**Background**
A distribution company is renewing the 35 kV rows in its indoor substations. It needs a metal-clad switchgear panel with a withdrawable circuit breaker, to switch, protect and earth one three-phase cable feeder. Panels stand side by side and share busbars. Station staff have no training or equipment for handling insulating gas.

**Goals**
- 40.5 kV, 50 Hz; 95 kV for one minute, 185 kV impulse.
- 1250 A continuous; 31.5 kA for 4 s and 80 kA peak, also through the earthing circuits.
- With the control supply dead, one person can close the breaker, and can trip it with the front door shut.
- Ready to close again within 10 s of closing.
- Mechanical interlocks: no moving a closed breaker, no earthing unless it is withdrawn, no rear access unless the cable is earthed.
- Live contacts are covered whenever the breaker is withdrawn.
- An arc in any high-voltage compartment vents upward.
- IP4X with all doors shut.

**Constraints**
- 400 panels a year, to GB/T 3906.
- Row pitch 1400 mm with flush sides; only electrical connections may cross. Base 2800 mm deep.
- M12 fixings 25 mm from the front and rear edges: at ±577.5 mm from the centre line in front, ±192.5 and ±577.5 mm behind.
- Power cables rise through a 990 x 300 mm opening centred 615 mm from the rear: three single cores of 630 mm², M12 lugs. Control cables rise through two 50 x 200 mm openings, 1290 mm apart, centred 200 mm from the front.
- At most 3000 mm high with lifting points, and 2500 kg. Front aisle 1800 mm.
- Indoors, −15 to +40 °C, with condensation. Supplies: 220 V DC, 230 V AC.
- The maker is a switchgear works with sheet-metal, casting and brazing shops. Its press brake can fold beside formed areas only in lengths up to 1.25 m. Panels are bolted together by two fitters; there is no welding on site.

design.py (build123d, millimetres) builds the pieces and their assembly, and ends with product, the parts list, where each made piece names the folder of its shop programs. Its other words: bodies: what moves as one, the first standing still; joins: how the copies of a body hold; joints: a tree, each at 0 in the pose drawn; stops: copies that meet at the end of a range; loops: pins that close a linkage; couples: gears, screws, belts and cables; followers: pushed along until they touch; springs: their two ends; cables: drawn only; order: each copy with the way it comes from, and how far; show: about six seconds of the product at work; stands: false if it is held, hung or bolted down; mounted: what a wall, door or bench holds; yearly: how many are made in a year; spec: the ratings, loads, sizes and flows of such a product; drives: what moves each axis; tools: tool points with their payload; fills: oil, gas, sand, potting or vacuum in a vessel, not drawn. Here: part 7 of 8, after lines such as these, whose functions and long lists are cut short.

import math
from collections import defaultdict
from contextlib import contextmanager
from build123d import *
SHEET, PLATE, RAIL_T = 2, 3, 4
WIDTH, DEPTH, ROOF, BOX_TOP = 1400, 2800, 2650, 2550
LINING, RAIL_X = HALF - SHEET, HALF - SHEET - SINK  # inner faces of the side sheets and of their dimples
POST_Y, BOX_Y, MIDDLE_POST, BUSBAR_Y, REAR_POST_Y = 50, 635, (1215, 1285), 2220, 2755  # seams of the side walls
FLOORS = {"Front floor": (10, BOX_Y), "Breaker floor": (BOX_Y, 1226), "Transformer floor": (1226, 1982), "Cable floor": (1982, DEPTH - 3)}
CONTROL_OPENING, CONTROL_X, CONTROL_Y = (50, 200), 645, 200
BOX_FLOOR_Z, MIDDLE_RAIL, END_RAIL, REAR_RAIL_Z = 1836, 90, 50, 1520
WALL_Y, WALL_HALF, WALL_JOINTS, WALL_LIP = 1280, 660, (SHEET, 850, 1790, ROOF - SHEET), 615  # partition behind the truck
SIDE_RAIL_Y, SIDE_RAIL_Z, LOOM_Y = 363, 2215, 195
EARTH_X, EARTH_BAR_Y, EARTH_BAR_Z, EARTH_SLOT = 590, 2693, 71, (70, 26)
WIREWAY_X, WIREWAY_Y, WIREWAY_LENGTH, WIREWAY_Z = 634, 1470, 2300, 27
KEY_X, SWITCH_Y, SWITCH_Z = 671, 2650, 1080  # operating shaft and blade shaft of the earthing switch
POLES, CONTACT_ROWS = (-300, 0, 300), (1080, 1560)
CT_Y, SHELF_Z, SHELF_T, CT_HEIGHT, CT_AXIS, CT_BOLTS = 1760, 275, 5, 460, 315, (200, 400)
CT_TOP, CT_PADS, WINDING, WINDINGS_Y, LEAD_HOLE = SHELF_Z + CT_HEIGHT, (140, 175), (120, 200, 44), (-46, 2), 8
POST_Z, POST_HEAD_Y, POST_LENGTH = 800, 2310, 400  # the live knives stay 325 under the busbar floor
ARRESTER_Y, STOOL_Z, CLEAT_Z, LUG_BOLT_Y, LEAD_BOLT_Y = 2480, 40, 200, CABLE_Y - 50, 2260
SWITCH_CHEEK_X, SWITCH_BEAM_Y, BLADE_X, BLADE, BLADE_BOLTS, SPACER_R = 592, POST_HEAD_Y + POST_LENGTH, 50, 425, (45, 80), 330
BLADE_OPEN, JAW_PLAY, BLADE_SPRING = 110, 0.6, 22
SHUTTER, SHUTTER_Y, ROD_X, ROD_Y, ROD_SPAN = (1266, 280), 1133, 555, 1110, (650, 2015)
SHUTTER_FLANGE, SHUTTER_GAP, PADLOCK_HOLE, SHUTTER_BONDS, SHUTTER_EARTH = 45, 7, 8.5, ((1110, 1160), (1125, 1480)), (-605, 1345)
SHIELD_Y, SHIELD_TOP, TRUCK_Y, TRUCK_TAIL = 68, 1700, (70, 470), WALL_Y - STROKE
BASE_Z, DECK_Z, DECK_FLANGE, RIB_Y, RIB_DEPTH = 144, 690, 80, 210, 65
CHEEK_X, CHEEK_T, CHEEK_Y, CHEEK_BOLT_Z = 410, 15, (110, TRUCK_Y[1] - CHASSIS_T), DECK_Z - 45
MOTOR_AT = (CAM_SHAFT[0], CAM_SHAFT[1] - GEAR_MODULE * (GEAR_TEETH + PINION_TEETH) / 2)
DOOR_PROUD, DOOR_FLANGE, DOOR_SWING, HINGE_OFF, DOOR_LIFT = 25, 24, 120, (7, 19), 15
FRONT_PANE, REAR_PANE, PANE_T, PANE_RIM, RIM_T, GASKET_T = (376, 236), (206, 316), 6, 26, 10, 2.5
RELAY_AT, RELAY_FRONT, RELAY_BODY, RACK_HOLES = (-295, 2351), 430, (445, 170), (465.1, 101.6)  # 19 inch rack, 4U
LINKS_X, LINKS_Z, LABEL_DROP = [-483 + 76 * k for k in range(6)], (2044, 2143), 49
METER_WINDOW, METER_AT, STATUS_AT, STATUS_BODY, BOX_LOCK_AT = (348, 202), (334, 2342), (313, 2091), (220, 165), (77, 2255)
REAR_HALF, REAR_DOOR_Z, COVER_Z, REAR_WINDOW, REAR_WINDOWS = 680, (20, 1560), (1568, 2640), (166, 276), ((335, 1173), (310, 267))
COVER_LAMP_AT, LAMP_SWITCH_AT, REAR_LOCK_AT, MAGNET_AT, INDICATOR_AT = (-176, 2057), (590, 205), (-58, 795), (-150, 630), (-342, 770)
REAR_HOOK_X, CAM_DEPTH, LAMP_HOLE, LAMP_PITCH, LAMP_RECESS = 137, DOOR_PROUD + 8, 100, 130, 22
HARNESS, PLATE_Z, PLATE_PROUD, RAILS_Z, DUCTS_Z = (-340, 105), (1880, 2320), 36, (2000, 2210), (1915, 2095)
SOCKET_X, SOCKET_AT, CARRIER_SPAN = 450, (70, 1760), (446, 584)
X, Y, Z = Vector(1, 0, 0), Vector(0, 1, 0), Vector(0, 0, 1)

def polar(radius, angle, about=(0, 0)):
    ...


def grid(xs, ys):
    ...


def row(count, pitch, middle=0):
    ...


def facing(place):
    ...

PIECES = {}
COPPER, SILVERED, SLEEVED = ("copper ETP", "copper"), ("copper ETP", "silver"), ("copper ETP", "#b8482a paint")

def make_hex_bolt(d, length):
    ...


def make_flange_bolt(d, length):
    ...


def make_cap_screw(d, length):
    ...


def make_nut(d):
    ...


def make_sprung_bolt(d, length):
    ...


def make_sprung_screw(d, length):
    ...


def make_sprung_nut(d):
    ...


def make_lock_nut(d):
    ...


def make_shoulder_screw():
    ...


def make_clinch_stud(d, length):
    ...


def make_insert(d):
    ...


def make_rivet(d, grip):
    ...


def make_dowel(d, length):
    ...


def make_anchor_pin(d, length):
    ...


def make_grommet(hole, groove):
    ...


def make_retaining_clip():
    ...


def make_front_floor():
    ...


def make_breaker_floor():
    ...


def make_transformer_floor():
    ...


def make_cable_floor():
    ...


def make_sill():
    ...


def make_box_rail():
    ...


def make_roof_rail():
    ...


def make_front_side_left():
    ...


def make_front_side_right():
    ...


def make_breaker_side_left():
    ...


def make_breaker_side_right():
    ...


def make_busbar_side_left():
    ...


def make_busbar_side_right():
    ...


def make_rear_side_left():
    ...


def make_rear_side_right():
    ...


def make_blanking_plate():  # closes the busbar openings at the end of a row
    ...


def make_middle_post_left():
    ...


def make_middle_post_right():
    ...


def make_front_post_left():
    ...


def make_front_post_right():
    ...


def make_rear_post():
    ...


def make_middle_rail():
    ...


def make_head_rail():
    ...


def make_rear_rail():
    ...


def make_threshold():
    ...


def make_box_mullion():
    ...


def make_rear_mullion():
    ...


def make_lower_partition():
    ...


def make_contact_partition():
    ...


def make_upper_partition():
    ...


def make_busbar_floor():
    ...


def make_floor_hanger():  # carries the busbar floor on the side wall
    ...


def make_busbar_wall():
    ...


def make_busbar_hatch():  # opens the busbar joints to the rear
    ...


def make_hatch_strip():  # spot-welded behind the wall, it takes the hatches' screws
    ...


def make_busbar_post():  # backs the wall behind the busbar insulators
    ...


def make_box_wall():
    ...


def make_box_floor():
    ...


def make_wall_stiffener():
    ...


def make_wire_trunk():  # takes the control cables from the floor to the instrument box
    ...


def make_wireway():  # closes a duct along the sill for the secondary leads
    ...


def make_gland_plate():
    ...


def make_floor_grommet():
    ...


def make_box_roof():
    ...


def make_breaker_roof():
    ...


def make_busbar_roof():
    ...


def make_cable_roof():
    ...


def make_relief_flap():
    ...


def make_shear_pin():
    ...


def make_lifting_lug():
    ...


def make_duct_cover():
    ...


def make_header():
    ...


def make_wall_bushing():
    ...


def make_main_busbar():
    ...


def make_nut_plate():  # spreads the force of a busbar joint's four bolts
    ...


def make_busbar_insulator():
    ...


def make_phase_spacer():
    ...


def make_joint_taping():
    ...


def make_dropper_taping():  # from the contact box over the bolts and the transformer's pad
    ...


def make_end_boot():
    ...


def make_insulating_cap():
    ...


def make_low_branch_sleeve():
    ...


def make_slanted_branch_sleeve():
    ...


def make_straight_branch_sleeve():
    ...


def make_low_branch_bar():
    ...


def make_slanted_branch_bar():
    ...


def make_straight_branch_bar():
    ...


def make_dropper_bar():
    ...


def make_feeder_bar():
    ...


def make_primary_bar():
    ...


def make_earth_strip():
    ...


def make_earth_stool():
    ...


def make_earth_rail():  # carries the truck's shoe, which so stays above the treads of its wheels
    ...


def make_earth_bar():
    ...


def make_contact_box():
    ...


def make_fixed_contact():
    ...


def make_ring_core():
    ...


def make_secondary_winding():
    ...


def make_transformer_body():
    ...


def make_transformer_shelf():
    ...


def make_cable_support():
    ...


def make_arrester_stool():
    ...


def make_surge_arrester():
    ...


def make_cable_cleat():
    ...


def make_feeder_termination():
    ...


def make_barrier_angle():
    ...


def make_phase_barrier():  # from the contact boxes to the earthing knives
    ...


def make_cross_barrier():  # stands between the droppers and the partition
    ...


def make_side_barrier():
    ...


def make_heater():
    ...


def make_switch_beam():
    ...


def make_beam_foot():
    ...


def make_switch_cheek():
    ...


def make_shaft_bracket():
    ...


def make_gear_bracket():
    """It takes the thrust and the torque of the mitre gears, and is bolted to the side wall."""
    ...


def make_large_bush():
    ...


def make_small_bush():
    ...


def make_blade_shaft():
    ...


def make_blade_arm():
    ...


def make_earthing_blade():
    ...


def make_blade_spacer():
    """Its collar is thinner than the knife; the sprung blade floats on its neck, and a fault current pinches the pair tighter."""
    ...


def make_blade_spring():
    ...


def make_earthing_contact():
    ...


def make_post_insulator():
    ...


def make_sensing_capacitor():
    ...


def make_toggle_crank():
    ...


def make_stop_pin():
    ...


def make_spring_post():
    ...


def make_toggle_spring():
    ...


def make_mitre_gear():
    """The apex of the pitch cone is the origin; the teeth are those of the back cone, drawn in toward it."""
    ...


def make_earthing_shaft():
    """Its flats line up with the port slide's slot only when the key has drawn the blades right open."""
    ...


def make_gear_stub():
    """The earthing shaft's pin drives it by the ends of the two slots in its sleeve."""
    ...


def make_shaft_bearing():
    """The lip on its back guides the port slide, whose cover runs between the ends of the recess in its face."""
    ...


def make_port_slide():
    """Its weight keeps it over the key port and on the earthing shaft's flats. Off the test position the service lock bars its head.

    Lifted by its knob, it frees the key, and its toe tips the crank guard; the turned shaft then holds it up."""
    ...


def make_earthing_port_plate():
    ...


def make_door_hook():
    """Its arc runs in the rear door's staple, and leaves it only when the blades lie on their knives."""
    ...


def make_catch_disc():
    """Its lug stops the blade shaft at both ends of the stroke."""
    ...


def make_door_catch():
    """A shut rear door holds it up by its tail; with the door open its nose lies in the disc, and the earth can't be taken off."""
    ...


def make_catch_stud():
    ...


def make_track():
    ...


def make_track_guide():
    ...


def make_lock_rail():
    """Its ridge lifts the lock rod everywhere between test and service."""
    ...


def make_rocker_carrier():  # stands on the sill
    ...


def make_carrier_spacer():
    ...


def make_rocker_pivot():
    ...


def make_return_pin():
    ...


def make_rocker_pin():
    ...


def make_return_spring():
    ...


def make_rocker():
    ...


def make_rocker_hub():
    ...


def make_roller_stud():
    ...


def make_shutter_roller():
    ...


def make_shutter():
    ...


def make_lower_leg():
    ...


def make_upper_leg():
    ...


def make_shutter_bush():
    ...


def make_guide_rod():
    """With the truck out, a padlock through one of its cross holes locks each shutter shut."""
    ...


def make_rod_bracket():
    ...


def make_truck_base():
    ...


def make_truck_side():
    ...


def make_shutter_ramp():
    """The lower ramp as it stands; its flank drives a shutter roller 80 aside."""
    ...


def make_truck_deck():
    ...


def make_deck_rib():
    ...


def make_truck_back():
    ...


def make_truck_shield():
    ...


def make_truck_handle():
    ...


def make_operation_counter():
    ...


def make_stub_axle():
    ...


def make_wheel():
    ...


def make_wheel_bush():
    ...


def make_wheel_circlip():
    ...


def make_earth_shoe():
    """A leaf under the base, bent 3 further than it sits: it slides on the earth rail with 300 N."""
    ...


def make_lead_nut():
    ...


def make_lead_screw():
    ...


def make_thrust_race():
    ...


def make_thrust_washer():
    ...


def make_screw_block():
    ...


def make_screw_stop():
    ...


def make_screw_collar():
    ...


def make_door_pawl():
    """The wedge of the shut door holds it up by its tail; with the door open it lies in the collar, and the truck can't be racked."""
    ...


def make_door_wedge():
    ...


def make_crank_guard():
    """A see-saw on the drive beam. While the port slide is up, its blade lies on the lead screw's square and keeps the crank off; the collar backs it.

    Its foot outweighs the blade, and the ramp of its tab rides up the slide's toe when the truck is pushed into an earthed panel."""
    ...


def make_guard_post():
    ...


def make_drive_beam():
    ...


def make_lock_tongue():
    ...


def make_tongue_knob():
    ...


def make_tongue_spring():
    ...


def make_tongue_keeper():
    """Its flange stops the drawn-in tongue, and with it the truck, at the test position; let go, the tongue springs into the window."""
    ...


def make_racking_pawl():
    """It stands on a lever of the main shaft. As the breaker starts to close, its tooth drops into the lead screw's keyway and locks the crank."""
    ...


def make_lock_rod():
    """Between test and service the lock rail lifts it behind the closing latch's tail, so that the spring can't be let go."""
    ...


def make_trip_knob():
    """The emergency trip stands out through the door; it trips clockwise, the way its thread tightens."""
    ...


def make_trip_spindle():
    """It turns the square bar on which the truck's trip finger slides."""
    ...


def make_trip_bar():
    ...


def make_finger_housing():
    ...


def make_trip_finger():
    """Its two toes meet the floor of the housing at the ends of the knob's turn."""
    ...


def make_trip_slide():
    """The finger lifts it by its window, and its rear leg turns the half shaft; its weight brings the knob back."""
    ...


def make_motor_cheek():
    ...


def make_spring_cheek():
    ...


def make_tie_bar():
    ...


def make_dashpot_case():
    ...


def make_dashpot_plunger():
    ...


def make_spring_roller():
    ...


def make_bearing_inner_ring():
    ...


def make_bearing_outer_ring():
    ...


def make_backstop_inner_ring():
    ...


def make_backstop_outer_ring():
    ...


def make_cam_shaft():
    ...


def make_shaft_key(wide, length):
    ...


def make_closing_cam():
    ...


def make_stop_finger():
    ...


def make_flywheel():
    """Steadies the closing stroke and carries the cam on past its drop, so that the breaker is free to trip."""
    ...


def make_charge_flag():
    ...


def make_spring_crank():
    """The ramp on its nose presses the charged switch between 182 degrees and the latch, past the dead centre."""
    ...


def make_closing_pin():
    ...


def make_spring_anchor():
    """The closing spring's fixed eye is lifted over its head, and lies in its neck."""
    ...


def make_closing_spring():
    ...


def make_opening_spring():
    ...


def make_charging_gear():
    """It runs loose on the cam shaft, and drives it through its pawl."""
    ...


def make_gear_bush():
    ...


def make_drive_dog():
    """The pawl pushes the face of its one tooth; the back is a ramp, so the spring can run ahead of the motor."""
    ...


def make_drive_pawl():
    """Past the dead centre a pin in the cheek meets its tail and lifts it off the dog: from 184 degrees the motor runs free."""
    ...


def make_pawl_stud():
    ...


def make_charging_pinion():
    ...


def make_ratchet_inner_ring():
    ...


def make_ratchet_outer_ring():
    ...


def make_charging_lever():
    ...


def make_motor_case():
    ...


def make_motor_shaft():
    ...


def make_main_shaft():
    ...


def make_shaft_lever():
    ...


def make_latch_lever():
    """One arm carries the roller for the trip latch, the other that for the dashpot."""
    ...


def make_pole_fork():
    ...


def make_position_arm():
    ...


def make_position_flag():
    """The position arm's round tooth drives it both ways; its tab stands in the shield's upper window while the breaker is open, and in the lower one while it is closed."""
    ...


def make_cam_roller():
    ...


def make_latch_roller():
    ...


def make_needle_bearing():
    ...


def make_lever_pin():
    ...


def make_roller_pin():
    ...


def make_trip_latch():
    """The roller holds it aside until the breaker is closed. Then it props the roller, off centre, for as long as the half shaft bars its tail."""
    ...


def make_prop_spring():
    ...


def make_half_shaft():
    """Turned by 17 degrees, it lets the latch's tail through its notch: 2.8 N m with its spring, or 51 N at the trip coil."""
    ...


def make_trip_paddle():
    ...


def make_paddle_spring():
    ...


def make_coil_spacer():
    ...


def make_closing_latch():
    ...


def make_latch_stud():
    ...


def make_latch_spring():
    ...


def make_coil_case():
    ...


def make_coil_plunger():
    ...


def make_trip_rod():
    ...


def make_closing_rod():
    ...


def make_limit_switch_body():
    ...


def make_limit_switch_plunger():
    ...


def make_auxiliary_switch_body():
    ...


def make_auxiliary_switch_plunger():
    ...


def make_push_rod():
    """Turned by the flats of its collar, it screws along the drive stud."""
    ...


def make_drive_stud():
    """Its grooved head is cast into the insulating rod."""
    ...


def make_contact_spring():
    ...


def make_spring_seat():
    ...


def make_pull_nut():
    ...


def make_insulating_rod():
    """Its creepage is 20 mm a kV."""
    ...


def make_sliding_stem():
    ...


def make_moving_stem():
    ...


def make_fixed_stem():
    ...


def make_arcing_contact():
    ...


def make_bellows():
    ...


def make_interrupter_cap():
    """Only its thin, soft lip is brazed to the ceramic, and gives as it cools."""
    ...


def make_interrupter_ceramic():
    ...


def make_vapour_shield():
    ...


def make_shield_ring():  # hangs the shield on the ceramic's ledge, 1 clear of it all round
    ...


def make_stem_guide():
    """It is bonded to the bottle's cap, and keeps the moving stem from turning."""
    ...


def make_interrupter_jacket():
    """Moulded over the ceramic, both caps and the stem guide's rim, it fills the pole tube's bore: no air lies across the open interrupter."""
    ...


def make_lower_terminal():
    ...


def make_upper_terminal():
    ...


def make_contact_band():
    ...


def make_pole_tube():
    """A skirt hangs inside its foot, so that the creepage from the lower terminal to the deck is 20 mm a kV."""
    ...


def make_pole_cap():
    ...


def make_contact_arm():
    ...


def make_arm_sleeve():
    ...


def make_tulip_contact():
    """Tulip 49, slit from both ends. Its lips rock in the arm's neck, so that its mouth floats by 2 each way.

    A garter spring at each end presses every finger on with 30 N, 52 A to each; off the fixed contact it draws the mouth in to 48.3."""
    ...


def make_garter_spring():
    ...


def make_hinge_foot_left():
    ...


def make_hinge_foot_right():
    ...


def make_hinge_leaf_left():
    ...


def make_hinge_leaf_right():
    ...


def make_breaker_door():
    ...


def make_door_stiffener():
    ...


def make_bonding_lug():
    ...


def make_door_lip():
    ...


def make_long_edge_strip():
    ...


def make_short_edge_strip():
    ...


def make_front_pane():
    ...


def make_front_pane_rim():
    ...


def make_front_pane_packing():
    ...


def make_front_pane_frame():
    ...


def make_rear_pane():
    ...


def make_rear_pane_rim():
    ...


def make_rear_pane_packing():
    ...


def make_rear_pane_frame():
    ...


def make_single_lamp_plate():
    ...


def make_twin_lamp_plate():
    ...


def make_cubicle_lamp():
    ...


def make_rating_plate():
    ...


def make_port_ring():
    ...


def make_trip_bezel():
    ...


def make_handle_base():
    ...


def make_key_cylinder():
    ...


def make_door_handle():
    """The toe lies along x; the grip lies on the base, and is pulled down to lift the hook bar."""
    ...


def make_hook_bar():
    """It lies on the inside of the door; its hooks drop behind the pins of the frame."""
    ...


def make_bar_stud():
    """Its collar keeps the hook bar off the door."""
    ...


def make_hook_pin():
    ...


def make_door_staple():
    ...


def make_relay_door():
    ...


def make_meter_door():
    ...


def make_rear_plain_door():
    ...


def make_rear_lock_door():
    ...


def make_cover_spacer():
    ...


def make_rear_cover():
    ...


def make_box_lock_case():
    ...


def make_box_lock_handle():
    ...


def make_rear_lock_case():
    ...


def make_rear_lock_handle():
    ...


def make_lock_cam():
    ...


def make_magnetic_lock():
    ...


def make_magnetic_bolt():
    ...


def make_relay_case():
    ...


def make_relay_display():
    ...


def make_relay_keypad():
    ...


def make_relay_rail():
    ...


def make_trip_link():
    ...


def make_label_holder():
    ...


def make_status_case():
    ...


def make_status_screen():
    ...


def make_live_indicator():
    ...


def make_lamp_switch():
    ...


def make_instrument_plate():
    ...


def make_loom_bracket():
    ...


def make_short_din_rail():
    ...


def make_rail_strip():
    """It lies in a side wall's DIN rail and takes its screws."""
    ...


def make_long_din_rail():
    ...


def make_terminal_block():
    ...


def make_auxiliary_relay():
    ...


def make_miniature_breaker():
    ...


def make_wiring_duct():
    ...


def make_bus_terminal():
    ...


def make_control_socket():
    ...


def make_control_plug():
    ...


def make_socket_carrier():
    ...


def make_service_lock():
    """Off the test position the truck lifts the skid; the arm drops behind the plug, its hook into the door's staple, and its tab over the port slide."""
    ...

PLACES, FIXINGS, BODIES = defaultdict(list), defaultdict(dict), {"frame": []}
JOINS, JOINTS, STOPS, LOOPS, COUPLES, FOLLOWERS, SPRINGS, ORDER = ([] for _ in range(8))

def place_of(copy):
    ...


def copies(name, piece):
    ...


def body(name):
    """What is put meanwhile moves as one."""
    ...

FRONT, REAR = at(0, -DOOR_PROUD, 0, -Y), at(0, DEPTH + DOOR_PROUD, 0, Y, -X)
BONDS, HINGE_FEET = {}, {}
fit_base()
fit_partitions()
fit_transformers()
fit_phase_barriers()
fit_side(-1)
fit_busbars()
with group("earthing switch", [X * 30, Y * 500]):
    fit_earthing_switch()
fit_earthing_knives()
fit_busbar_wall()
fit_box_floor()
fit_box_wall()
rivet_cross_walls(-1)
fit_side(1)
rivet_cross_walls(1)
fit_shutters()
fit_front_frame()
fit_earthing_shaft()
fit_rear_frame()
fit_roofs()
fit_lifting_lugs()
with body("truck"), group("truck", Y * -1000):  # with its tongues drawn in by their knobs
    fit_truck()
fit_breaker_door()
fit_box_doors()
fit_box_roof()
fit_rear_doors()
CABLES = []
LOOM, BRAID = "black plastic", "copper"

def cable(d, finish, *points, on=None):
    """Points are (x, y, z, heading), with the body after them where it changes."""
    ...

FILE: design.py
def on_door(face, spot, deep, door):
    """The end of a cable on the back of an instrument."""
    return *(face * Pos(*spot, -deep)).position, facing(face), door


def from_terminals(side, lane):
    """From a side wall's terminals down the trunk into the wireway."""
    shift = 8 * lane
    return [(side * (RAIL_X - 47), SIDE_RAIL_Y, SIDE_RAIL_Z - 80 + 2 * shift, X * -side), (side * 620, 270 + shift, 2000, -Z), (side * (CONTROL_X + 5), CONTROL_Y + shift, BOX_FLOOR_Z, -Z),
            (side * 640, CONTROL_Y + shift, SWITCH_Z, -Z), (side * 648, CONTROL_Y + shift, 140, -Z), (side * 648, 320, WIREWAY_Z + shift, Y)]


def out_of_wireway(side, y, lane):
    return (side * 648, y - 60, WIREWAY_Z + 8 * lane, Y), (side * WIREWAY_X, y, WIREWAY_Z + 5 * lane, X * -side)


def wire_earthing():
    for x in POLES:
        bolt = x + BLADE_X + 30
        cable(16, BRAID, (bolt - 1, *polar(BLADE_BOLTS[0], BLADE_OPEN, (SWITCH_Y, SWITCH_Z)), X, "earthing blades"), (bolt + 30, EARTH_BAR_Y, SWITCH_Z, -Z),
              (bolt, EARTH_BAR_Y, EARTH_BAR_Z + 14, -Z))
        cable(18, SLEEVED[1], (x, ARRESTER_Y, STOOL_Z + 545, Z), (x, LEAD_BOLT_Y, CT_TOP - 9, Z - Y))
    for (frame, screw), (door, lug) in BONDS.values():
        cable(5, BRAID, (*screw.position, facing(screw), frame), (*lug.position, -facing(lug), door))
    x, z = SHUTTER_EARTH
    for level, spot, lane in zip(("lower", "upper"), SHUTTER_BONDS, (-656, -666)):
        cable(5, BRAID, (x, WALL_Y - 6, z, -Y), (lane, WALL_Y - 80, z - 120, -Z), (lane, spot[0] + 50, spot[1] - 290 + 130 * (level == "lower"), -Y), (lane, spot[0], spot[1] - 50, Z),
              (-SHUTTER[0] / 2 - 10, *spot, X, f"{level} shutter"))


def wire_box():
    face = BOX_Y + SHEET - PLATE_PROUD
    terminal = lambda x: (x, face - 47, RAILS_Z[0], -Y)
    cable(14, LOOM, (17, 480, BOX_TOP + 20, X), (100, 480, BOX_TOP, -Z), (-300, face - 30, RAILS_Z[1] + 45, -Z))
    for x, drop in [(x, 45) for x in row(4, 36, -300)] + [(x, 38) for x in row(2, 40, 250)]:
        cable(5, LOOM, (x, face - 20, RAILS_Z[1] - drop, -Z), (0.8 * x, face - 75, DUCTS_Z[1], -Z), (0.8 * x, face - 20, RAILS_Z[0] + 22, -Z))
    for side, door, spot, deep in ((-1, "relay door", RELAY_AT, 200), (1, "meter door", STATUS_AT, 90)):
        cable(14, LOOM, terminal(side * 310), (side * (RAIL_X - 47), SIDE_RAIL_Y, SIDE_RAIL_Z, X * side))
        cable(16, LOOM, (side * (RAIL_X - 47), SIDE_RAIL_Y, SIDE_RAIL_Z + 80, X * -side), (side * 650, LOOM_Y + 50, SIDE_RAIL_Z, -Y), (side * 500, LOOM_Y + 50, spot[1] - 60, X * -side), on_door(FRONT, spot, deep, door))
    for x, z in grid(LINKS_X, LINKS_Z)[1:]:
        cable(4, LOOM, (x + 10, 60, RELAY_AT[1] - RELAY_BODY[1] / 2, -Z), on_door(FRONT, (x + 10, z), 22, "relay door"), on="relay door")
    cable(18, LOOM, terminal(200), (SOCKET_X - 90, SOCKET_AT[0], BOX_FLOOR_Z, -Z), (SOCKET_X, *SOCKET_AT, X))


def wire_compartments():
    heater_y, transformer_y = row(2, 580, WIREWAY_Y)
    for lane, x in enumerate(POLES, -1):
        cable(7, LOOM, *from_terminals(-1, lane), *out_of_wireway(-1, transformer_y, lane), (x - 120, CT_Y, 60, X), (x, CT_Y, SHELF_Z, Z), (x, CT_Y, SHELF_Z + 180, Z))
    cable(7, LOOM, *from_terminals(1, 0), *out_of_wireway(1, heater_y, 0), (590, WALL_Y - 8, 120, Z), (70, WALL_Y - 8, 270, -X))
    cable(7, LOOM, *from_terminals(1, -1), *out_of_wireway(1, transformer_y, -1), (590, 1560, 100, -Y), (70, WALL_Y + PLATE + 8, 270, -X))
    end = WIREWAY_Y + WIREWAY_LENGTH / 2
    switch = (place_of("Limit switch body-1") * Pos(0, -70, 12.5)).position
    cable(6, LOOM, *from_terminals(-1, 2), (-648, end, WIREWAY_Z + 16, Y), (-648, end + 22, 80, Z), (-680, 2560, 400, Z), (-680, 2480, switch.Z, Z), (*switch, Y - Z))
    lock, plain_door, (_, (lamp_x, lamp_z)) = "rear lock door", "rear plain door", REAR_WINDOWS
    behind = SHEET + RIM_T + LAMP_RECESS + 55
    cable(7, LOOM, *from_terminals(1, 1), (648, end, WIREWAY_Z + 8, Y), (648, EARTH_BAR_Y + 40, WIREWAY_Z + 8, Y), (630, 2770, 200, Z), (600, 2790, 560, Z, lock),
          (20 - INDICATOR_AT[0], 2790, INDICATOR_AT[1] - 35, Z, lock))
    cable(5, LOOM, (-INDICATOR_AT[0], 2790, INDICATOR_AT[1] - 35, -Z), (40 - MAGNET_AT[0], 2800, MAGNET_AT[1], -X), on=lock)
    for x in POLES:
        cable(4, LOOM, (x, SWITCH_BEAM_Y, POST_Z, Y), (x + 60, SWITCH_BEAM_Y + 25, POST_Z, X), (520, SWITCH_BEAM_Y + 25, POST_Z, X), (580, 2770, POST_Z, Y), (540, 2800, POST_Z, -X, lock),
              (55 - INDICATOR_AT[0], 2790, INDICATOR_AT[1], -X, lock))
    cable(7, LOOM, *from_terminals(-1, -2), (-648, end, WIREWAY_Z - 16, Y), (-648, EARTH_BAR_Y + 30, WIREWAY_Z - 16, Y), (-620, 2750, 100, Z), on_door(REAR, LAMP_SWITCH_AT, 36, plain_door))
    from_switch = (-LAMP_SWITCH_AT[0], DEPTH + DOOR_PROUD - 36, LAMP_SWITCH_AT[1], -Y, plain_door)
    cable(6, LOOM, from_switch, on_door(REAR, (lamp_x, lamp_z), behind, plain_door))
    cable(6, LOOM, from_switch, (-660, 2778, 400, Z), (-660, 2778, 1900, Z), on_door(REAR, COVER_LAMP_AT, 55, "frame"))
    for x in row(2, LAMP_PITCH, -lamp_x):
        cable(6, LOOM, from_switch, (-500, 2760, 12, X), (500, 2760, 12, X), (600, 2740, 200, Z), on_door(REAR, (x, lamp_z), behind, lock))


def wire_truck():
    x, y = HARNESS
    deck = (x, y, DECK_Z, -Z)
    motor = (195 - CHEEK_X, MOTOR_AT[0] - 20, MOTOR_AT[1] - 50)
    cable(22, LOOM, (SOCKET_X + 95, 45, SOCKET_AT[1] - 21.5, -Z, "control plug"), (100, 35, 1340, -X, "drive beam"), (x + 50, 30, 1570, Z - X), (x, SHIELD_Y, 1600, Y), (x, y + 10, 1450, -Z), deck, (x, y, 380, -Z), (*motor, Y))
    start, along = (*motor, -Y), lambda *xs: [(x, 160, 200, X * math.copysign(1, x - motor[0])) for x in xs]
    coils = [(place_of(f"Coil case-{number}") * Pos(0, 0, -40)).position - Z * 20 for number in (1, 2)]
    cable(5, LOOM, start, *along(-260), (*coils[0], Z))
    cable(5, LOOM, start, *along(-170, 300), (*coils[1], Z))
    cable(5, LOOM, start, *along(-170, -40), (0, SHIELD_Y + 30, 287.5, Z))
    ways = {"Auxiliary switch body-1": [start, *along(-170, 250), (340, 425, 300, Z), (340, 425, 645, Z)],
            "Limit switch body-2": [start, *along(-170, 250), (390, 92, 220, X), (438, 92, 300, Z), (438, 100, 560, Z)], "Limit switch body-3": [start, (x, y, 380, Z), (x, y, 800, Z)],
            "Limit switch body-4": [start, *along(-260), (-390, 92, 190, -X), (-450, 92, 190, -X), (-545, 400, 170, Y), (-560, 540, 180, Y)]}
    for switch, way in ways.items():
        case = place_of(switch)
        cable(5, LOOM, *way, (*(case * Pos(0, -70, 12.5)).position, Plane(case).y_dir))


wire_earthing()
wire_box()
wire_compartments()
with body("truck"):
    wire_truck()

if __name__ == "__main__":
    assembly = Compound(children=[
        *copies("Shoulder screw", make_shoulder_screw()),  # Shoulder screw
        *copies("Retaining clip", make_retaining_clip()),  # Retaining clip
        *copies("Front floor", make_front_floor()),  # Front floor
        *copies("Breaker floor", make_breaker_floor()),  # Breaker floor
        *copies("Transformer floor", make_transformer_floor()),  # Transformer floor
        *copies("Cable floor", make_cable_floor()),  # Cable floor
        *copies("Sill", make_sill()),  # Sill
        *copies("Box rail", make_box_rail()),  # Box rail
        *copies("Roof rail", make_roof_rail()),  # Roof rail
        *copies("Front side left", make_front_side_left()),  # Front side left
        *copies("Front side right", make_front_side_right()),  # Front side right
        *copies("Breaker side left", make_breaker_side_left()),  # Breaker side left
        *copies("Breaker side right", make_breaker_side_right()),  # Breaker side right
        *copies("Busbar side left", make_busbar_side_left()),  # Busbar side left

        *copies("Busbar side right", make_busbar_side_right()),  # Busbar side right
        *copies("Rear side left", make_rear_side_left()),  # Rear side left
        *copies("Rear side right", make_rear_side_right()),  # Rear side right
        *copies("Blanking plate", make_blanking_plate()),  # Blanking plate
        *copies("Middle post left", make_middle_post_left()),  # Middle post left
        *copies("Middle post right", make_middle_post_right()),  # Middle post right
        *copies("Front post left", make_front_post_left()),  # Front post left
        *copies("Front post right", make_front_post_right()),  # Front post right
        *copies("Rear post", make_rear_post()),  # Rear post
        *copies("Middle rail", make_middle_rail()),  # Middle rail
        *copies("Head rail", make_head_rail()),  # Head rail
        *copies("Rear rail", make_rear_rail()),  # Rear rail
        *copies("Threshold", make_threshold()),  # Threshold
        *copies("Box mullion", make_box_mullion()),  # Box mullion
        *copies("Rear mullion", make_rear_mullion()),  # Rear mullion
        *copies("Lower partition", make_lower_partition()),  # Lower partition
        *copies("Contact partition", make_contact_partition()),  # Contact partition
        *copies("Upper partition", make_upper_partition()),  # Upper partition
        *copies("Busbar floor", make_busbar_floor()),  # Busbar floor
        *copies("Floor hanger", make_floor_hanger()),  # Floor hanger
        *copies("Busbar wall", make_busbar_wall()),  # Busbar wall
        *copies("Busbar hatch", make_busbar_hatch()),  # Busbar hatch
        *copies("Hatch strip", make_hatch_strip()),  # Hatch strip
        *copies("Busbar post", make_busbar_post()),  # Busbar post
        *copies("Box wall", make_box_wall()),  # Box wall
        *copies("Box floor", make_box_floor()),  # Box floor
        *copies("Wall stiffener", make_wall_stiffener()),  # Wall stiffener
        *copies("Wire trunk", make_wire_trunk()),  # Wire trunk
        *copies("Wireway", make_wireway()),  # Wireway
        *copies("Gland plate", make_gland_plate()),  # Gland plate
        *copies("Floor grommet", make_floor_grommet()),  # Floor grommet
        *copies("Box roof", make_box_roof()),  # Box roof
        *copies("Breaker roof", make_breaker_roof()),  # Breaker roof
        *copies("Busbar roof", make_busbar_roof()),  # Busbar roof
        *copies("Cable roof", make_cable_roof()),  # Cable roof
        *copies("Relief flap", make_relief_flap()),  # Relief flap
        *copies("Shear pin", make_shear_pin()),  # Shear pin
        *copies("Lifting lug", make_lifting_lug()),  # Lifting lug
        *copies("Duct cover", make_duct_cover()),  # Duct cover
        *copies("Header", make_header()),  # Header
        *copies("Wall bushing", make_wall_bushing()),  # Wall bushing
        *copies("Main busbar", make_main_busbar()),  # Main busbar
        *copies("Nut plate", make_nut_plate()),  # Nut plate
        *copies("Busbar insulator", make_busbar_insulator()),  # Busbar insulator
        *copies("Phase spacer", make_phase_spacer()),  # Phase spacer
        *copies("Joint taping", make_joint_taping()),  # Joint taping
        *copies("Dropper taping", make_dropper_taping()),  # Dropper taping
        *copies("End boot", make_end_boot()),  # End boot
        *copies("Insulating cap", make_insulating_cap()),  # Insulating cap
        *copies("Low branch sleeve", make_low_branch_sleeve()),  # Low branch sleeve
        *copies("Slanted branch sleeve", make_slanted_branch_sleeve()),  # Slanted branch sleeve
        *copies("Straight branch sleeve", make_straight_branch_sleeve()),  # Straight branch sleeve
        *copies("Low branch bar", make_low_branch_bar()),  # Low branch bar
        *copies("Slanted branch bar", make_slanted_branch_bar()),  # Slanted branch bar
        *copies("Straight branch bar", make_straight_branch_bar()),  # Straight branch bar
        *copies("Dropper bar", make_dropper_bar()),  # Dropper bar
        *copies("Feeder bar", make_feeder_bar()),  # Feeder bar
        *copies("Primary bar", make_primary_bar()),  # Primary bar
        *copies("Earth strip", make_earth_strip()),  # Earth strip
        *copies("Earth stool", make_earth_stool()),  # Earth stool
        *copies("Earth rail", make_earth_rail()),  # Earth rail
        *copies("Earth bar", make_earth_bar()),  # Earth bar
        *copies("Contact box", make_contact_box()),  # Contact box
        *copies("Fixed contact", make_fixed_contact()),  # Fixed contact
        *copies("Ring core", make_ring_core()),  # Ring core
        *copies("Secondary winding", make_secondary_winding()),  # Secondary winding
        *copies("Transformer body", make_transformer_body()),  # Transformer body
        *copies("Transformer shelf", make_transformer_shelf()),  # Transformer shelf
        *copies("Cable support", make_cable_support()),  # Cable support
        *copies("Arrester stool", make_arrester_stool()),  # Arrester stool
        *copies("Surge arrester", make_surge_arrester()),  # Surge arrester
        *copies("Cable cleat", make_cable_cleat()),  # Cable cleat
        *copies("Feeder termination", make_feeder_termination()),  # Feeder termination
        *copies("Barrier angle", make_barrier_angle()),  # Barrier angle
        *copies("Phase barrier", make_phase_barrier()),  # Phase barrier
        *copies("Cross barrier", make_cross_barrier()),  # Cross barrier
        *copies("Side barrier", make_side_barrier()),  # Side barrier
        *copies("Heater", make_heater()),  # Heater
        *copies("Switch beam", make_switch_beam()),  # Switch beam
        *copies("Beam foot", make_beam_foot()),  # Beam foot
        *copies("Switch cheek", make_switch_cheek()),  # Switch cheek
        *copies("Shaft bracket", make_shaft_bracket()),  # Shaft bracket
        *copies("Gear bracket", make_gear_bracket()),  # Gear bracket
        *copies("Large bush", make_large_bush()),  # Large bush
        *copies("Small bush", make_small_bush()),  # Small bush
        *copies("Blade shaft", make_blade_shaft()),  # Blade shaft
        *copies("Blade arm", make_blade_arm()),  # Blade arm
        *copies("Earthing blade", make_earthing_blade()),  # Earthing blade
        *copies("Blade spacer", make_blade_spacer()),  # Blade spacer
        *copies("Blade spring", make_blade_spring()),  # Blade spring
        *copies("Earthing contact", make_earthing_contact()),  # Earthing contact
        *copies("Post insulator", make_post_insulator()),  # Post insulator
        *copies("Sensing capacitor", make_sensing_capacitor()),  # Sensing capacitor
        *copies("Toggle crank", make_toggle_crank()),  # Toggle crank
        *copies("Stop pin", make_stop_pin()),  # Stop pin
        *copies("Spring post", make_spring_post()),  # Spring post
        *copies("Toggle spring", make_toggle_spring()),  # Toggle spring
        *copies("Mitre gear", make_mitre_gear()),  # Mitre gear
        *copies("Earthing shaft", make_earthing_shaft()),  # Earthing shaft
        *copies("Gear stub", make_gear_stub()),  # Gear stub
        *copies("Shaft bearing", make_shaft_bearing()),  # Shaft bearing
        *copies("Port slide", make_port_slide()),  # Port slide
        *copies("Earthing port plate", make_earthing_port_plate()),  # Earthing port plate
        *copies("Door hook", make_door_hook()),  # Door hook
        *copies("Catch disc", make_catch_disc()),  # Catch disc
        *copies("Door catch", make_door_catch()),  # Door catch
        *copies("Catch stud", make_catch_stud()),  # Catch stud
        *copies("Track", make_track()),  # Track
        *copies("Track guide", make_track_guide()),  # Track guide
        *copies("Lock rail", make_lock_rail()),  # Lock rail
        *copies("Rocker carrier", make_rocker_carrier()),  # Rocker carrier
        *copies("Carrier spacer", make_carrier_spacer()),  # Carrier spacer
        *copies("Rocker pivot", make_rocker_pivot()),  # Rocker pivot
        *copies("Return pin", make_return_pin()),  # Return pin
        *copies("Rocker pin", make_rocker_pin()),  # Rocker pin
        *copies("Return spring", make_return_spring()),  # Return spring
        *copies("Rocker", make_rocker()),  # Rocker
        *copies("Rocker hub", make_rocker_hub()),  # Rocker hub
        *copies("Roller stud", make_roller_stud()),  # Roller stud
        *copies("Shutter roller", make_shutter_roller()),  # Shutter roller
        *copies("Shutter", make_shutter()),  # Shutter
        *copies("Lower leg", make_lower_leg()),  # Lower leg
        *copies("Upper leg", make_upper_leg()),  # Upper leg
        *copies("Shutter bush", make_shutter_bush()),  # Shutter bush
        *copies("Guide rod", make_guide_rod()),  # Guide rod
        *copies("Rod bracket", make_rod_bracket()),  # Rod bracket
        *copies("Truck base", make_truck_base()),  # Truck base
        *copies("Truck side", make_truck_side()),  # Truck side
        *copies("Shutter ramp", make_shutter_ramp()),  # Shutter ramp
        *copies("Truck deck", make_truck_deck()),  # Truck deck
        *copies("Deck rib", make_deck_rib()),  # Deck rib
        *copies("Truck back", make_truck_back()),  # Truck back
        *copies("Truck shield", make_truck_shield()),  # Truck shield
        *copies("Truck handle", make_truck_handle()),  # Truck handle
        *copies("Operation counter", make_operation_counter()),  # Operation counter
        *copies("Stub axle", make_stub_axle()),  # Stub axle
        *copies("Wheel", make_wheel()),  # Wheel
        *copies("Wheel bush", make_wheel_bush()),  # Wheel bush
        *copies("Wheel circlip", make_wheel_circlip()),  # Wheel circlip
        *copies("Earth shoe", make_earth_shoe()),  # Earth shoe
        *copies("Lead nut", make_lead_nut()),  # Lead nut
        *copies("Lead screw", make_lead_screw()),  # Lead screw
        *copies("Thrust race", make_thrust_race()),  # Thrust race
        *copies("Thrust washer", make_thrust_washer()),  # Thrust washer
        *copies("Screw block", make_screw_block()),  # Screw block
        *copies("Screw stop", make_screw_stop()),  # Screw stop
        *copies("Screw collar", make_screw_collar()),  # Screw collar
        *copies("Door pawl", make_door_pawl()),  # Door pawl
        *copies("Door wedge", make_door_wedge()),  # Door wedge
        *copies("Crank guard", make_crank_guard()),  # Crank guard
        *copies("Guard post", make_guard_post()),  # Guard post
        *copies("Drive beam", make_drive_beam()),  # Drive beam
        *copies("Lock tongue", make_lock_tongue()),  # Lock tongue
        *copies("Tongue knob", make_tongue_knob()),  # Tongue knob
        *copies("Tongue spring", make_tongue_spring()),  # Tongue spring
        *copies("Tongue keeper", make_tongue_keeper()),  # Tongue keeper
        *copies("Racking pawl", make_racking_pawl()),  # Racking pawl
        *copies("Lock rod", make_lock_rod()),  # Lock rod
        *copies("Trip knob", make_trip_knob()),  # Trip knob
        *copies("Trip spindle", make_trip_spindle()),  # Trip spindle
        *copies("Trip bar", make_trip_bar()),  # Trip bar
        *copies("Finger housing", make_finger_housing()),  # Finger housing
        *copies("Trip finger", make_trip_finger()),  # Trip finger
        *copies("Trip slide", make_trip_slide()),  # Trip slide
        *copies("Motor cheek", make_motor_cheek()),  # Motor cheek
        *copies("Spring cheek", make_spring_cheek()),  # Spring cheek
        *copies("Tie bar", make_tie_bar()),  # Tie bar
        *copies("Dashpot case", make_dashpot_case()),  # Dashpot case
        *copies("Dashpot plunger", make_dashpot_plunger()),  # Dashpot plunger
        *copies("Spring roller", make_spring_roller()),  # Spring roller
        *copies("Bearing inner ring", make_bearing_inner_ring()),  # Bearing inner ring
        *copies("Bearing outer ring", make_bearing_outer_ring()),  # Bearing outer ring
        *copies("Backstop inner ring", make_backstop_inner_ring()),  # Backstop inner ring
        *copies("Backstop outer ring", make_backstop_outer_ring()),  # Backstop outer ring
        *copies("Cam shaft", make_cam_shaft()),  # Cam shaft
        *copies("Closing cam", make_closing_cam()),  # Closing cam
        *copies("Stop finger", make_stop_finger()),  # Stop finger
        *copies("Flywheel", make_flywheel()),  # Flywheel
        *copies("Charge flag", make_charge_flag()),  # Charge flag
        *copies("Spring crank", make_spring_crank()),  # Spring crank
        *copies("Closing pin", make_closing_pin()),  # Closing pin
        *copies("Spring anchor", make_spring_anchor()),  # Spring anchor
        *copies("Closing spring", make_closing_spring()),  # Closing spring
        *copies("Opening spring", make_opening_spring()),  # Opening spring
        *copies("Charging gear", make_charging_gear()),  # Charging gear
        *copies("Gear bush", make_gear_bush()),  # Gear bush
        *copies("Drive dog", make_drive_dog()),  # Drive dog
        *copies("Drive pawl", make_drive_pawl()),  # Drive pawl
        *copies("Pawl stud", make_pawl_stud()),  # Pawl stud
        *copies("Charging pinion", make_charging_pinion()),  # Charging pinion
        *copies("Ratchet inner ring", make_ratchet_inner_ring()),  # Ratchet inner ring
        *copies("Ratchet outer ring", make_ratchet_outer_ring()),  # Ratchet outer ring
        *copies("Charging lever", make_charging_lever()),  # Charging lever
        *copies("Motor case", make_motor_case()),  # Motor case
        *copies("Motor shaft", make_motor_shaft()),  # Motor shaft
        *copies("Main shaft", make_main_shaft()),  # Main shaft
        *copies("Shaft lever", make_shaft_lever()),  # Shaft lever
        *copies("Latch lever", make_latch_lever()),  # Latch lever
        *copies("Pole fork", make_pole_fork()),  # Pole fork
        *copies("Position arm", make_position_arm()),  # Position arm
        *copies("Position flag", make_position_flag()),  # Position flag
        *copies("Cam roller", make_cam_roller()),  # Cam roller
        *copies("Latch roller", make_latch_roller()),  # Latch roller
        *copies("Needle bearing", make_needle_bearing()),  # Needle bearing
        *copies("Lever pin", make_lever_pin()),  # Lever pin
        *copies("Roller pin", make_roller_pin()),  # Roller pin
        *copies("Trip latch", make_trip_latch()),  # Trip latch
        *copies("Prop spring", make_prop_spring()),  # Prop spring
        *copies("Half shaft", make_half_shaft()),  # Half shaft
        *copies("Trip paddle", make_trip_paddle()),  # Trip paddle
        *copies("Paddle spring", make_paddle_spring()),  # Paddle spring
        *copies("Coil spacer", make_coil_spacer()),  # Coil spacer
        *copies("Closing latch", make_closing_latch()),  # Closing latch
        *copies("Latch stud", make_latch_stud()),  # Latch stud
        *copies("Latch spring", make_latch_spring()),  # Latch spring
        *copies("Coil case", make_coil_case()),  # Coil case
        *copies("Coil plunger", make_coil_plunger()),  # Coil plunger
        *copies("Trip rod", make_trip_rod()),  # Trip rod
        *copies("Closing rod", make_closing_rod()),  # Closing rod
        *copies("Limit switch body", make_limit_switch_body()),  # Limit switch body
        *copies("Limit switch plunger", make_limit_switch_plunger()),  # Limit switch plunger
        *copies("Auxiliary switch body", make_auxiliary_switch_body()),  # Auxiliary switch body
        *copies("Auxiliary switch plunger", make_auxiliary_switch_plunger()),  # Auxiliary switch plunger
        *copies("Push rod", make_push_rod()),  # Push rod
        *copies("Drive stud", make_drive_stud()),  # Drive stud
        *copies("Contact spring", make_contact_spring()),  # Contact spring
        *copies("Spring seat", make_spring_seat()),  # Spring seat
        *copies("Pull nut", make_pull_nut()),  # Pull nut
        *copies("Insulating rod", make_insulating_rod()),  # Insulating rod
        *copies("Sliding stem", make_sliding_stem()),  # Sliding stem
        *copies("Moving stem", make_moving_stem()),  # Moving stem
        *copies("Fixed stem", make_fixed_stem()),  # Fixed stem
        *copies("Arcing contact", make_arcing_contact()),  # Arcing contact
        *copies("Bellows", make_bellows()),  # Bellows
        *copies("Interrupter cap", make_interrupter_cap()),  # Interrupter cap
        *copies("Interrupter ceramic", make_interrupter_ceramic()),  # Interrupter ceramic
        *copies("Vapour shield", make_vapour_shield()),  # Vapour shield
        *copies("Shield ring", make_shield_ring()),  # Shield ring
        *copies("Stem guide", make_stem_guide()),  # Stem guide
        *copies("Interrupter jacket", make_interrupter_jacket()),  # Interrupter jacket
        *copies("Lower terminal", make_lower_terminal()),  # Lower terminal
        *copies("Upper terminal", make_upper_terminal()),  # Upper terminal
        *copies("Contact band", make_contact_band()),  # Contact band
        *copies("Pole tube", make_pole_tube()),  # Pole tube
        *copies("Pole cap", make_pole_cap()),  # Pole cap
        *copies("Contact arm", make_contact_arm()),  # Contact arm
        *copies("Arm sleeve", make_arm_sleeve()),  # Arm sleeve
        *copies("Tulip contact", make_tulip_contact()),  # Tulip contact
        *copies("Garter spring", make_garter_spring()),  # Garter spring
        *copies("Hinge foot left", make_hinge_foot_left()),  # Hinge foot left
        *copies("Hinge foot right", make_hinge_foot_right()),  # Hinge foot right
        *copies("Hinge leaf left", make_hinge_leaf_left()),  # Hinge leaf left
        *copies("Hinge leaf right", make_hinge_leaf_right()),  # Hinge leaf right
        *copies("Breaker door", make_breaker_door()),  # Breaker door
        *copies("Door stiffener", make_door_stiffener()),  # Door stiffener
        *copies("Bonding lug", make_bonding_lug()),  # Bonding lug
        *copies("Door lip", make_door_lip()),  # Door lip
        *copies("Long edge strip", make_long_edge_strip()),  # Long edge strip
        *copies("Short edge strip", make_short_edge_strip()),  # Short edge strip
        *copies("Front pane", make_front_pane()),  # Front pane
        *copies("Front pane rim", make_front_pane_rim()),  # Front pane rim
        *copies("Front pane packing", make_front_pane_packing()),  # Front pane packing
        *copies("Front pane frame", make_front_pane_frame()),  # Front pane frame
        *copies("Rear pane", make_rear_pane()),  # Rear pane
        *copies("Rear pane rim", make_rear_pane_rim()),  # Rear pane rim
        *copies("Rear pane packing", make_rear_pane_packing()),  # Rear pane packing
        *copies("Rear pane frame", make_rear_pane_frame()),  # Rear pane frame
        *copies("Single lamp plate", make_single_lamp_plate()),  # Single lamp plate
        *copies("Twin lamp plate", make_twin_lamp_plate()),  # Twin lamp plate
        *copies("Cubicle lamp", make_cubicle_lamp()),  # Cubicle lamp
        *copies("Rating plate", make_rating_plate()),  # Rating plate
        *copies("Port ring", make_port_ring()),  # Port ring
        *copies("Trip bezel", make_trip_bezel()),  # Trip bezel
        *copies("Handle base", make_handle_base()),  # Handle base
        *copies("Key cylinder", make_key_cylinder()),  # Key cylinder
        *copies("Door handle", make_door_handle()),  # Door handle
        *copies("Hook bar", make_hook_bar()),  # Hook bar
        *copies("Bar stud", make_bar_stud()),  # Bar stud
        *copies("Hook pin", make_hook_pin()),  # Hook pin
        *copies("Door staple", make_door_staple()),  # Door staple
        *copies("Relay door", make_relay_door()),  # Relay door
        *copies("Meter door", make_meter_door()),  # Meter door
        *copies("Rear plain door", make_rear_plain_door()),  # Rear plain door
        *copies("Rear lock door", make_rear_lock_door()),  # Rear lock door
        *copies("Cover spacer", make_cover_spacer()),  # Cover spacer
        *copies("Rear cover", make_rear_cover()),  # Rear cover
        *copies("Box lock case", make_box_lock_case()),  # Box lock case
        *copies("Box lock handle", make_box_lock_handle()),  # Box lock handle
        *copies("Rear lock case", make_rear_lock_case()),  # Rear lock case
        *copies("Rear lock handle", make_rear_lock_handle()),  # Rear lock handle
        *copies("Lock cam", make_lock_cam()),  # Lock cam
        *copies("Magnetic lock", make_magnetic_lock()),  # Magnetic lock
        *copies("Magnetic bolt", make_magnetic_bolt()),  # Magnetic bolt
        *copies("Relay case", make_relay_case()),  # Relay case
        *copies("Relay display", make_relay_display()),  # Relay display
        *copies("Relay keypad", make_relay_keypad()),  # Relay keypad
        *copies("Relay rail", make_relay_rail()),  # Relay rail
        *copies("Trip link", make_trip_link()),  # Trip link
        *copies("Label holder", make_label_holder()),  # Label holder
        *copies("Status case", make_status_case()),  # Status case
        *copies("Status screen", make_status_screen()),  # Status screen
        *copies("Live indicator", make_live_indicator()),  # Live indicator
        *copies("Lamp switch", make_lamp_switch()),  # Lamp switch
        *copies("Instrument plate", make_instrument_plate()),  # Instrument plate
        *copies("Loom bracket", make_loom_bracket()),  # Loom bracket
        *copies("Short din rail", make_short_din_rail()),  # Short din rail
        *copies("Rail strip", make_rail_strip()),  # Rail strip
        *copies("Long din rail", make_long_din_rail()),  # Long din rail
        *copies("Terminal block", make_terminal_block()),  # Terminal block
        *copies("Auxiliary relay", make_auxiliary_relay()),  # Auxiliary relay
        *copies("Miniature breaker", make_miniature_breaker()),  # Miniature breaker
        *copies("Wiring duct", make_wiring_duct()),  # Wiring duct
        *copies("Bus terminal", make_bus_terminal()),  # Bus terminal
        *copies("Control socket", make_control_socket()),  # Control socket
        *copies("Control plug", make_control_plug()),  # Control plug
        *copies("Socket carrier", make_socket_carrier()),  # Socket carrier
        *copies("Service lock", make_service_lock()),  # Service lock
        *copies("Clinch stud M8x18", make_clinch_stud(8, 18)),  # Clinch stud M8x18
        *copies("Clinch stud M6x18", make_clinch_stud(6, 18)),  # Clinch stud M6x18
        *copies("Clinch stud M8x35", make_clinch_stud(8, 35)),  # Clinch stud M8x35
        *copies("Hex bolt M8x10", make_hex_bolt(8, 10)),  # Hex bolt M8x10
        *copies("Nut M8", make_nut(8)),  # Nut M8
        *copies("Grommet 25x2", make_grommet(25, 2)),  # Grommet 25x2
        *copies("Nut M6", make_nut(6)),  # Nut M6
        *copies("Sprung bolt M12x40", make_sprung_bolt(12, 40)),  # Sprung bolt M12x40
        *copies("Sprung nut M12", make_sprung_nut(12)),  # Sprung nut M12
        *copies("Flange bolt M10x20", make_flange_bolt(10, 20)),  # Flange bolt M10x20
        *copies("Cap screw M8x25", make_cap_screw(8, 25)),  # Cap screw M8x25
        *copies("Flange bolt M12x25", make_flange_bolt(12, 25)),  # Flange bolt M12x25
        *copies("Rivet 6.4x5", make_rivet(6.4, 5)),  # Rivet 6.4x5
        *copies("Rivet 4.8x6", make_rivet(4.8, 6)),  # Rivet 4.8x6
        *copies("Hex bolt M6x25", make_hex_bolt(6, 25)),  # Hex bolt M6x25
        *copies("Insert M16", make_insert(16)),  # Insert M16
        *copies("Flange bolt M8x35", make_flange_bolt(8, 35)),  # Flange bolt M8x35
        *copies("Sprung screw M16x60", make_sprung_screw(16, 60)),  # Sprung screw M16x60
        *copies("Rivet 4.8x4", make_rivet(4.8, 4)),  # Rivet 4.8x4
        *copies("Rivet 4.8x5", make_rivet(4.8, 5)),  # Rivet 4.8x5
        *copies("Flange bolt M10x30", make_flange_bolt(10, 30)),  # Flange bolt M10x30
        *copies("Sprung bolt M12x35", make_sprung_bolt(12, 35)),  # Sprung bolt M12x35
        *copies("Rivet 4.8x7", make_rivet(4.8, 7)),  # Rivet 4.8x7
        *copies("Hex bolt M6x8", make_hex_bolt(6, 8)),  # Hex bolt M6x8
        *copies("Hex bolt M8x16", make_hex_bolt(8, 16)),  # Hex bolt M8x16
        *copies("Insert M12", make_insert(12)),  # Insert M12
        *copies("Hex bolt M12x20", make_hex_bolt(12, 20)),  # Hex bolt M12x20
        *copies("Rivet 6.4x6", make_rivet(6.4, 6)),  # Rivet 6.4x6
        *copies("Rivet 6.4x4", make_rivet(6.4, 4)),  # Rivet 6.4x4
        *copies("Flange bolt M12x30", make_flange_bolt(12, 30)),  # Flange bolt M12x30
        *copies("Insert M10", make_insert(10)),  # Insert M10
        *copies("Dowel 8x45", make_dowel(8, 45)),  # Dowel 8x45
        *copies("Dowel 10x50", make_dowel(10, 50)),  # Dowel 10x50
        *copies("Hex bolt M10x35", make_hex_bolt(10, 35)),  # Hex bolt M10x35
        *copies("Nut M10", make_nut(10)),  # Nut M10
        *copies("Flange bolt M10x55", make_flange_bolt(10, 55)),  # Flange bolt M10x55
        *copies("Cap screw M4x30", make_cap_screw(4, 30)),  # Cap screw M4x30
        *copies("Sprung bolt M10x40", make_sprung_bolt(10, 40)),  # Sprung bolt M10x40
        *copies("Flange bolt M6x10", make_flange_bolt(6, 10)),  # Flange bolt M6x10
        *copies("Grommet 50x2", make_grommet(50, 2)),  # Grommet 50x2
        *copies("Rivet 4.8x3", make_rivet(4.8, 3)),  # Rivet 4.8x3
        *copies("Hex bolt M8x30", make_hex_bolt(8, 30)),  # Hex bolt M8x30
        *copies("Flange bolt M8x20", make_flange_bolt(8, 20)),  # Flange bolt M8x20
        *copies("Hex bolt M8x12", make_hex_bolt(8, 12)),  # Hex bolt M8x12
        *copies("Dowel 10x16", make_dowel(10, 16)),  # Dowel 10x16
        *copies("Dowel 6x24", make_dowel(6, 24)),  # Dowel 6x24
        *copies("Dowel 10x40", make_dowel(10, 40)),  # Dowel 10x40
        *copies("Shaft key 12x20", make_shaft_key(12, 20)),  # Shaft key 12x20
        *copies("Shaft key 10x20", make_shaft_key(10, 20)),  # Shaft key 10x20
        *copies("Dowel 6x32", make_dowel(6, 32)),  # Dowel 6x32
        *copies("Dowel 6x80", make_dowel(6, 80)),  # Dowel 6x80
        *copies("Anchor pin 10x50", make_anchor_pin(10, 50)),  # Anchor pin 10x50
        *copies("Anchor pin 10x65", make_anchor_pin(10, 65)),  # Anchor pin 10x65
        *copies("Hex bolt M6x40", make_hex_bolt(6, 40)),  # Hex bolt M6x40
        *copies("Anchor pin 10x36", make_anchor_pin(10, 36)),  # Anchor pin 10x36
        *copies("Shaft key 8x45", make_shaft_key(8, 45)),  # Shaft key 8x45
        *copies("Dowel 12x55", make_dowel(12, 55)),  # Dowel 12x55
        *copies("Shaft key 8x20", make_shaft_key(8, 20)),  # Shaft key 8x20
        *copies("Lock nut M16", make_lock_nut(16)),  # Lock nut M16
        *copies("Grommet 34x5", make_grommet(34, 5)),  # Grommet 34x5
        *copies("Insert M8", make_insert(8)),  # Insert M8
        *copies("Sprung screw M16x90", make_sprung_screw(16, 90)),  # Sprung screw M16x90
        *copies("Rivet 3.2x4", make_rivet(3.2, 4)),  # Rivet 3.2x4
        *copies("Anchor pin 6x28", make_anchor_pin(6, 28)),  # Anchor pin 6x28
        *copies("Anchor pin 6x32", make_anchor_pin(6, 32)),  # Anchor pin 6x32
        *copies("Hex bolt M6x10", make_hex_bolt(6, 10)),  # Hex bolt M6x10
        *copies("Dowel 8x32", make_dowel(8, 32)),  # Dowel 8x32
        *copies("Rivet 3.2x7", make_rivet(3.2, 7)),  # Rivet 3.2x7
        *copies("Cap screw M6x12", make_cap_screw(6, 12)),  # Cap screw M6x12
    ])

def plain(value):
    """Vectors and tuples as lists."""
    if isinstance(value, dict):
        return {key: plain(item) for key, item in value.items()}
    if isinstance(value, (list, tuple, Vector)):
        return [plain(item) for item in value]
    return round(value, 4) + 0 if isinstance(value, float) else value


product = plain({
    "name": "40.5 kV metal-clad withdrawable switchgear panel",
    "yearly": 400,

    "pieces": PIECES, "bodies": BODIES, "joins": JOINS, "joints": JOINTS, "stops": STOPS, "loops": LOOPS, "couples": COUPLES,
    "followers": FOLLOWERS, "springs": SPRINGS, "order": ORDER,
    "stands": False, "mounted": [f"{name}-1" for name in FLOORS],
    "drives": [{"joint": "charging", "by": ["Motor case-1", "Motor shaft-1"], "rated": 240, "peak": 400, "speed": 48},
               {"joint": "trip coil", "by": ["Coil case-1", "Coil plunger-1"], "rated": 60, "peak": 150, "speed": 1000},
               {"joint": "closing coil", "by": ["Coil case-2", "Coil plunger-2"], "rated": 60, "peak": 150, "speed": 1000}],
    "fills": [{"in": f"Interrupter ceramic-{number}", "of": "vacuum", "litres": 2} for number in (1, 2, 3)],
    # Main circuit: 40.5 kV 1250 A from the busbars through branch bars, tulips, interrupters and current transformers to the feeder.
    # Control: 220 V DC 6 A from the bus terminal through miniature breaker 1 to the relay, trip links, status unit, live indicator and
    #   magnetic lock, and through the control plug and the auxiliary switch to both coils (0.96 A) and the counter. The trip knob needs no supply.
    # Charging: 220 V DC 1.4 A through miniature breaker 2, the control plug and the charged switch to the motor.
    # Services: 230 V AC 1 A through miniature breaker 3 and the status unit to both heaters; 0.1 A through miniature breaker 4 and the lamp switch to the lamps.
    # Inputs: 5 A from the transformers to the relay, the auxiliary, test, service and earthed switches to the status unit, the sensing insulators to the live indicator.
    "cables": CABLES,
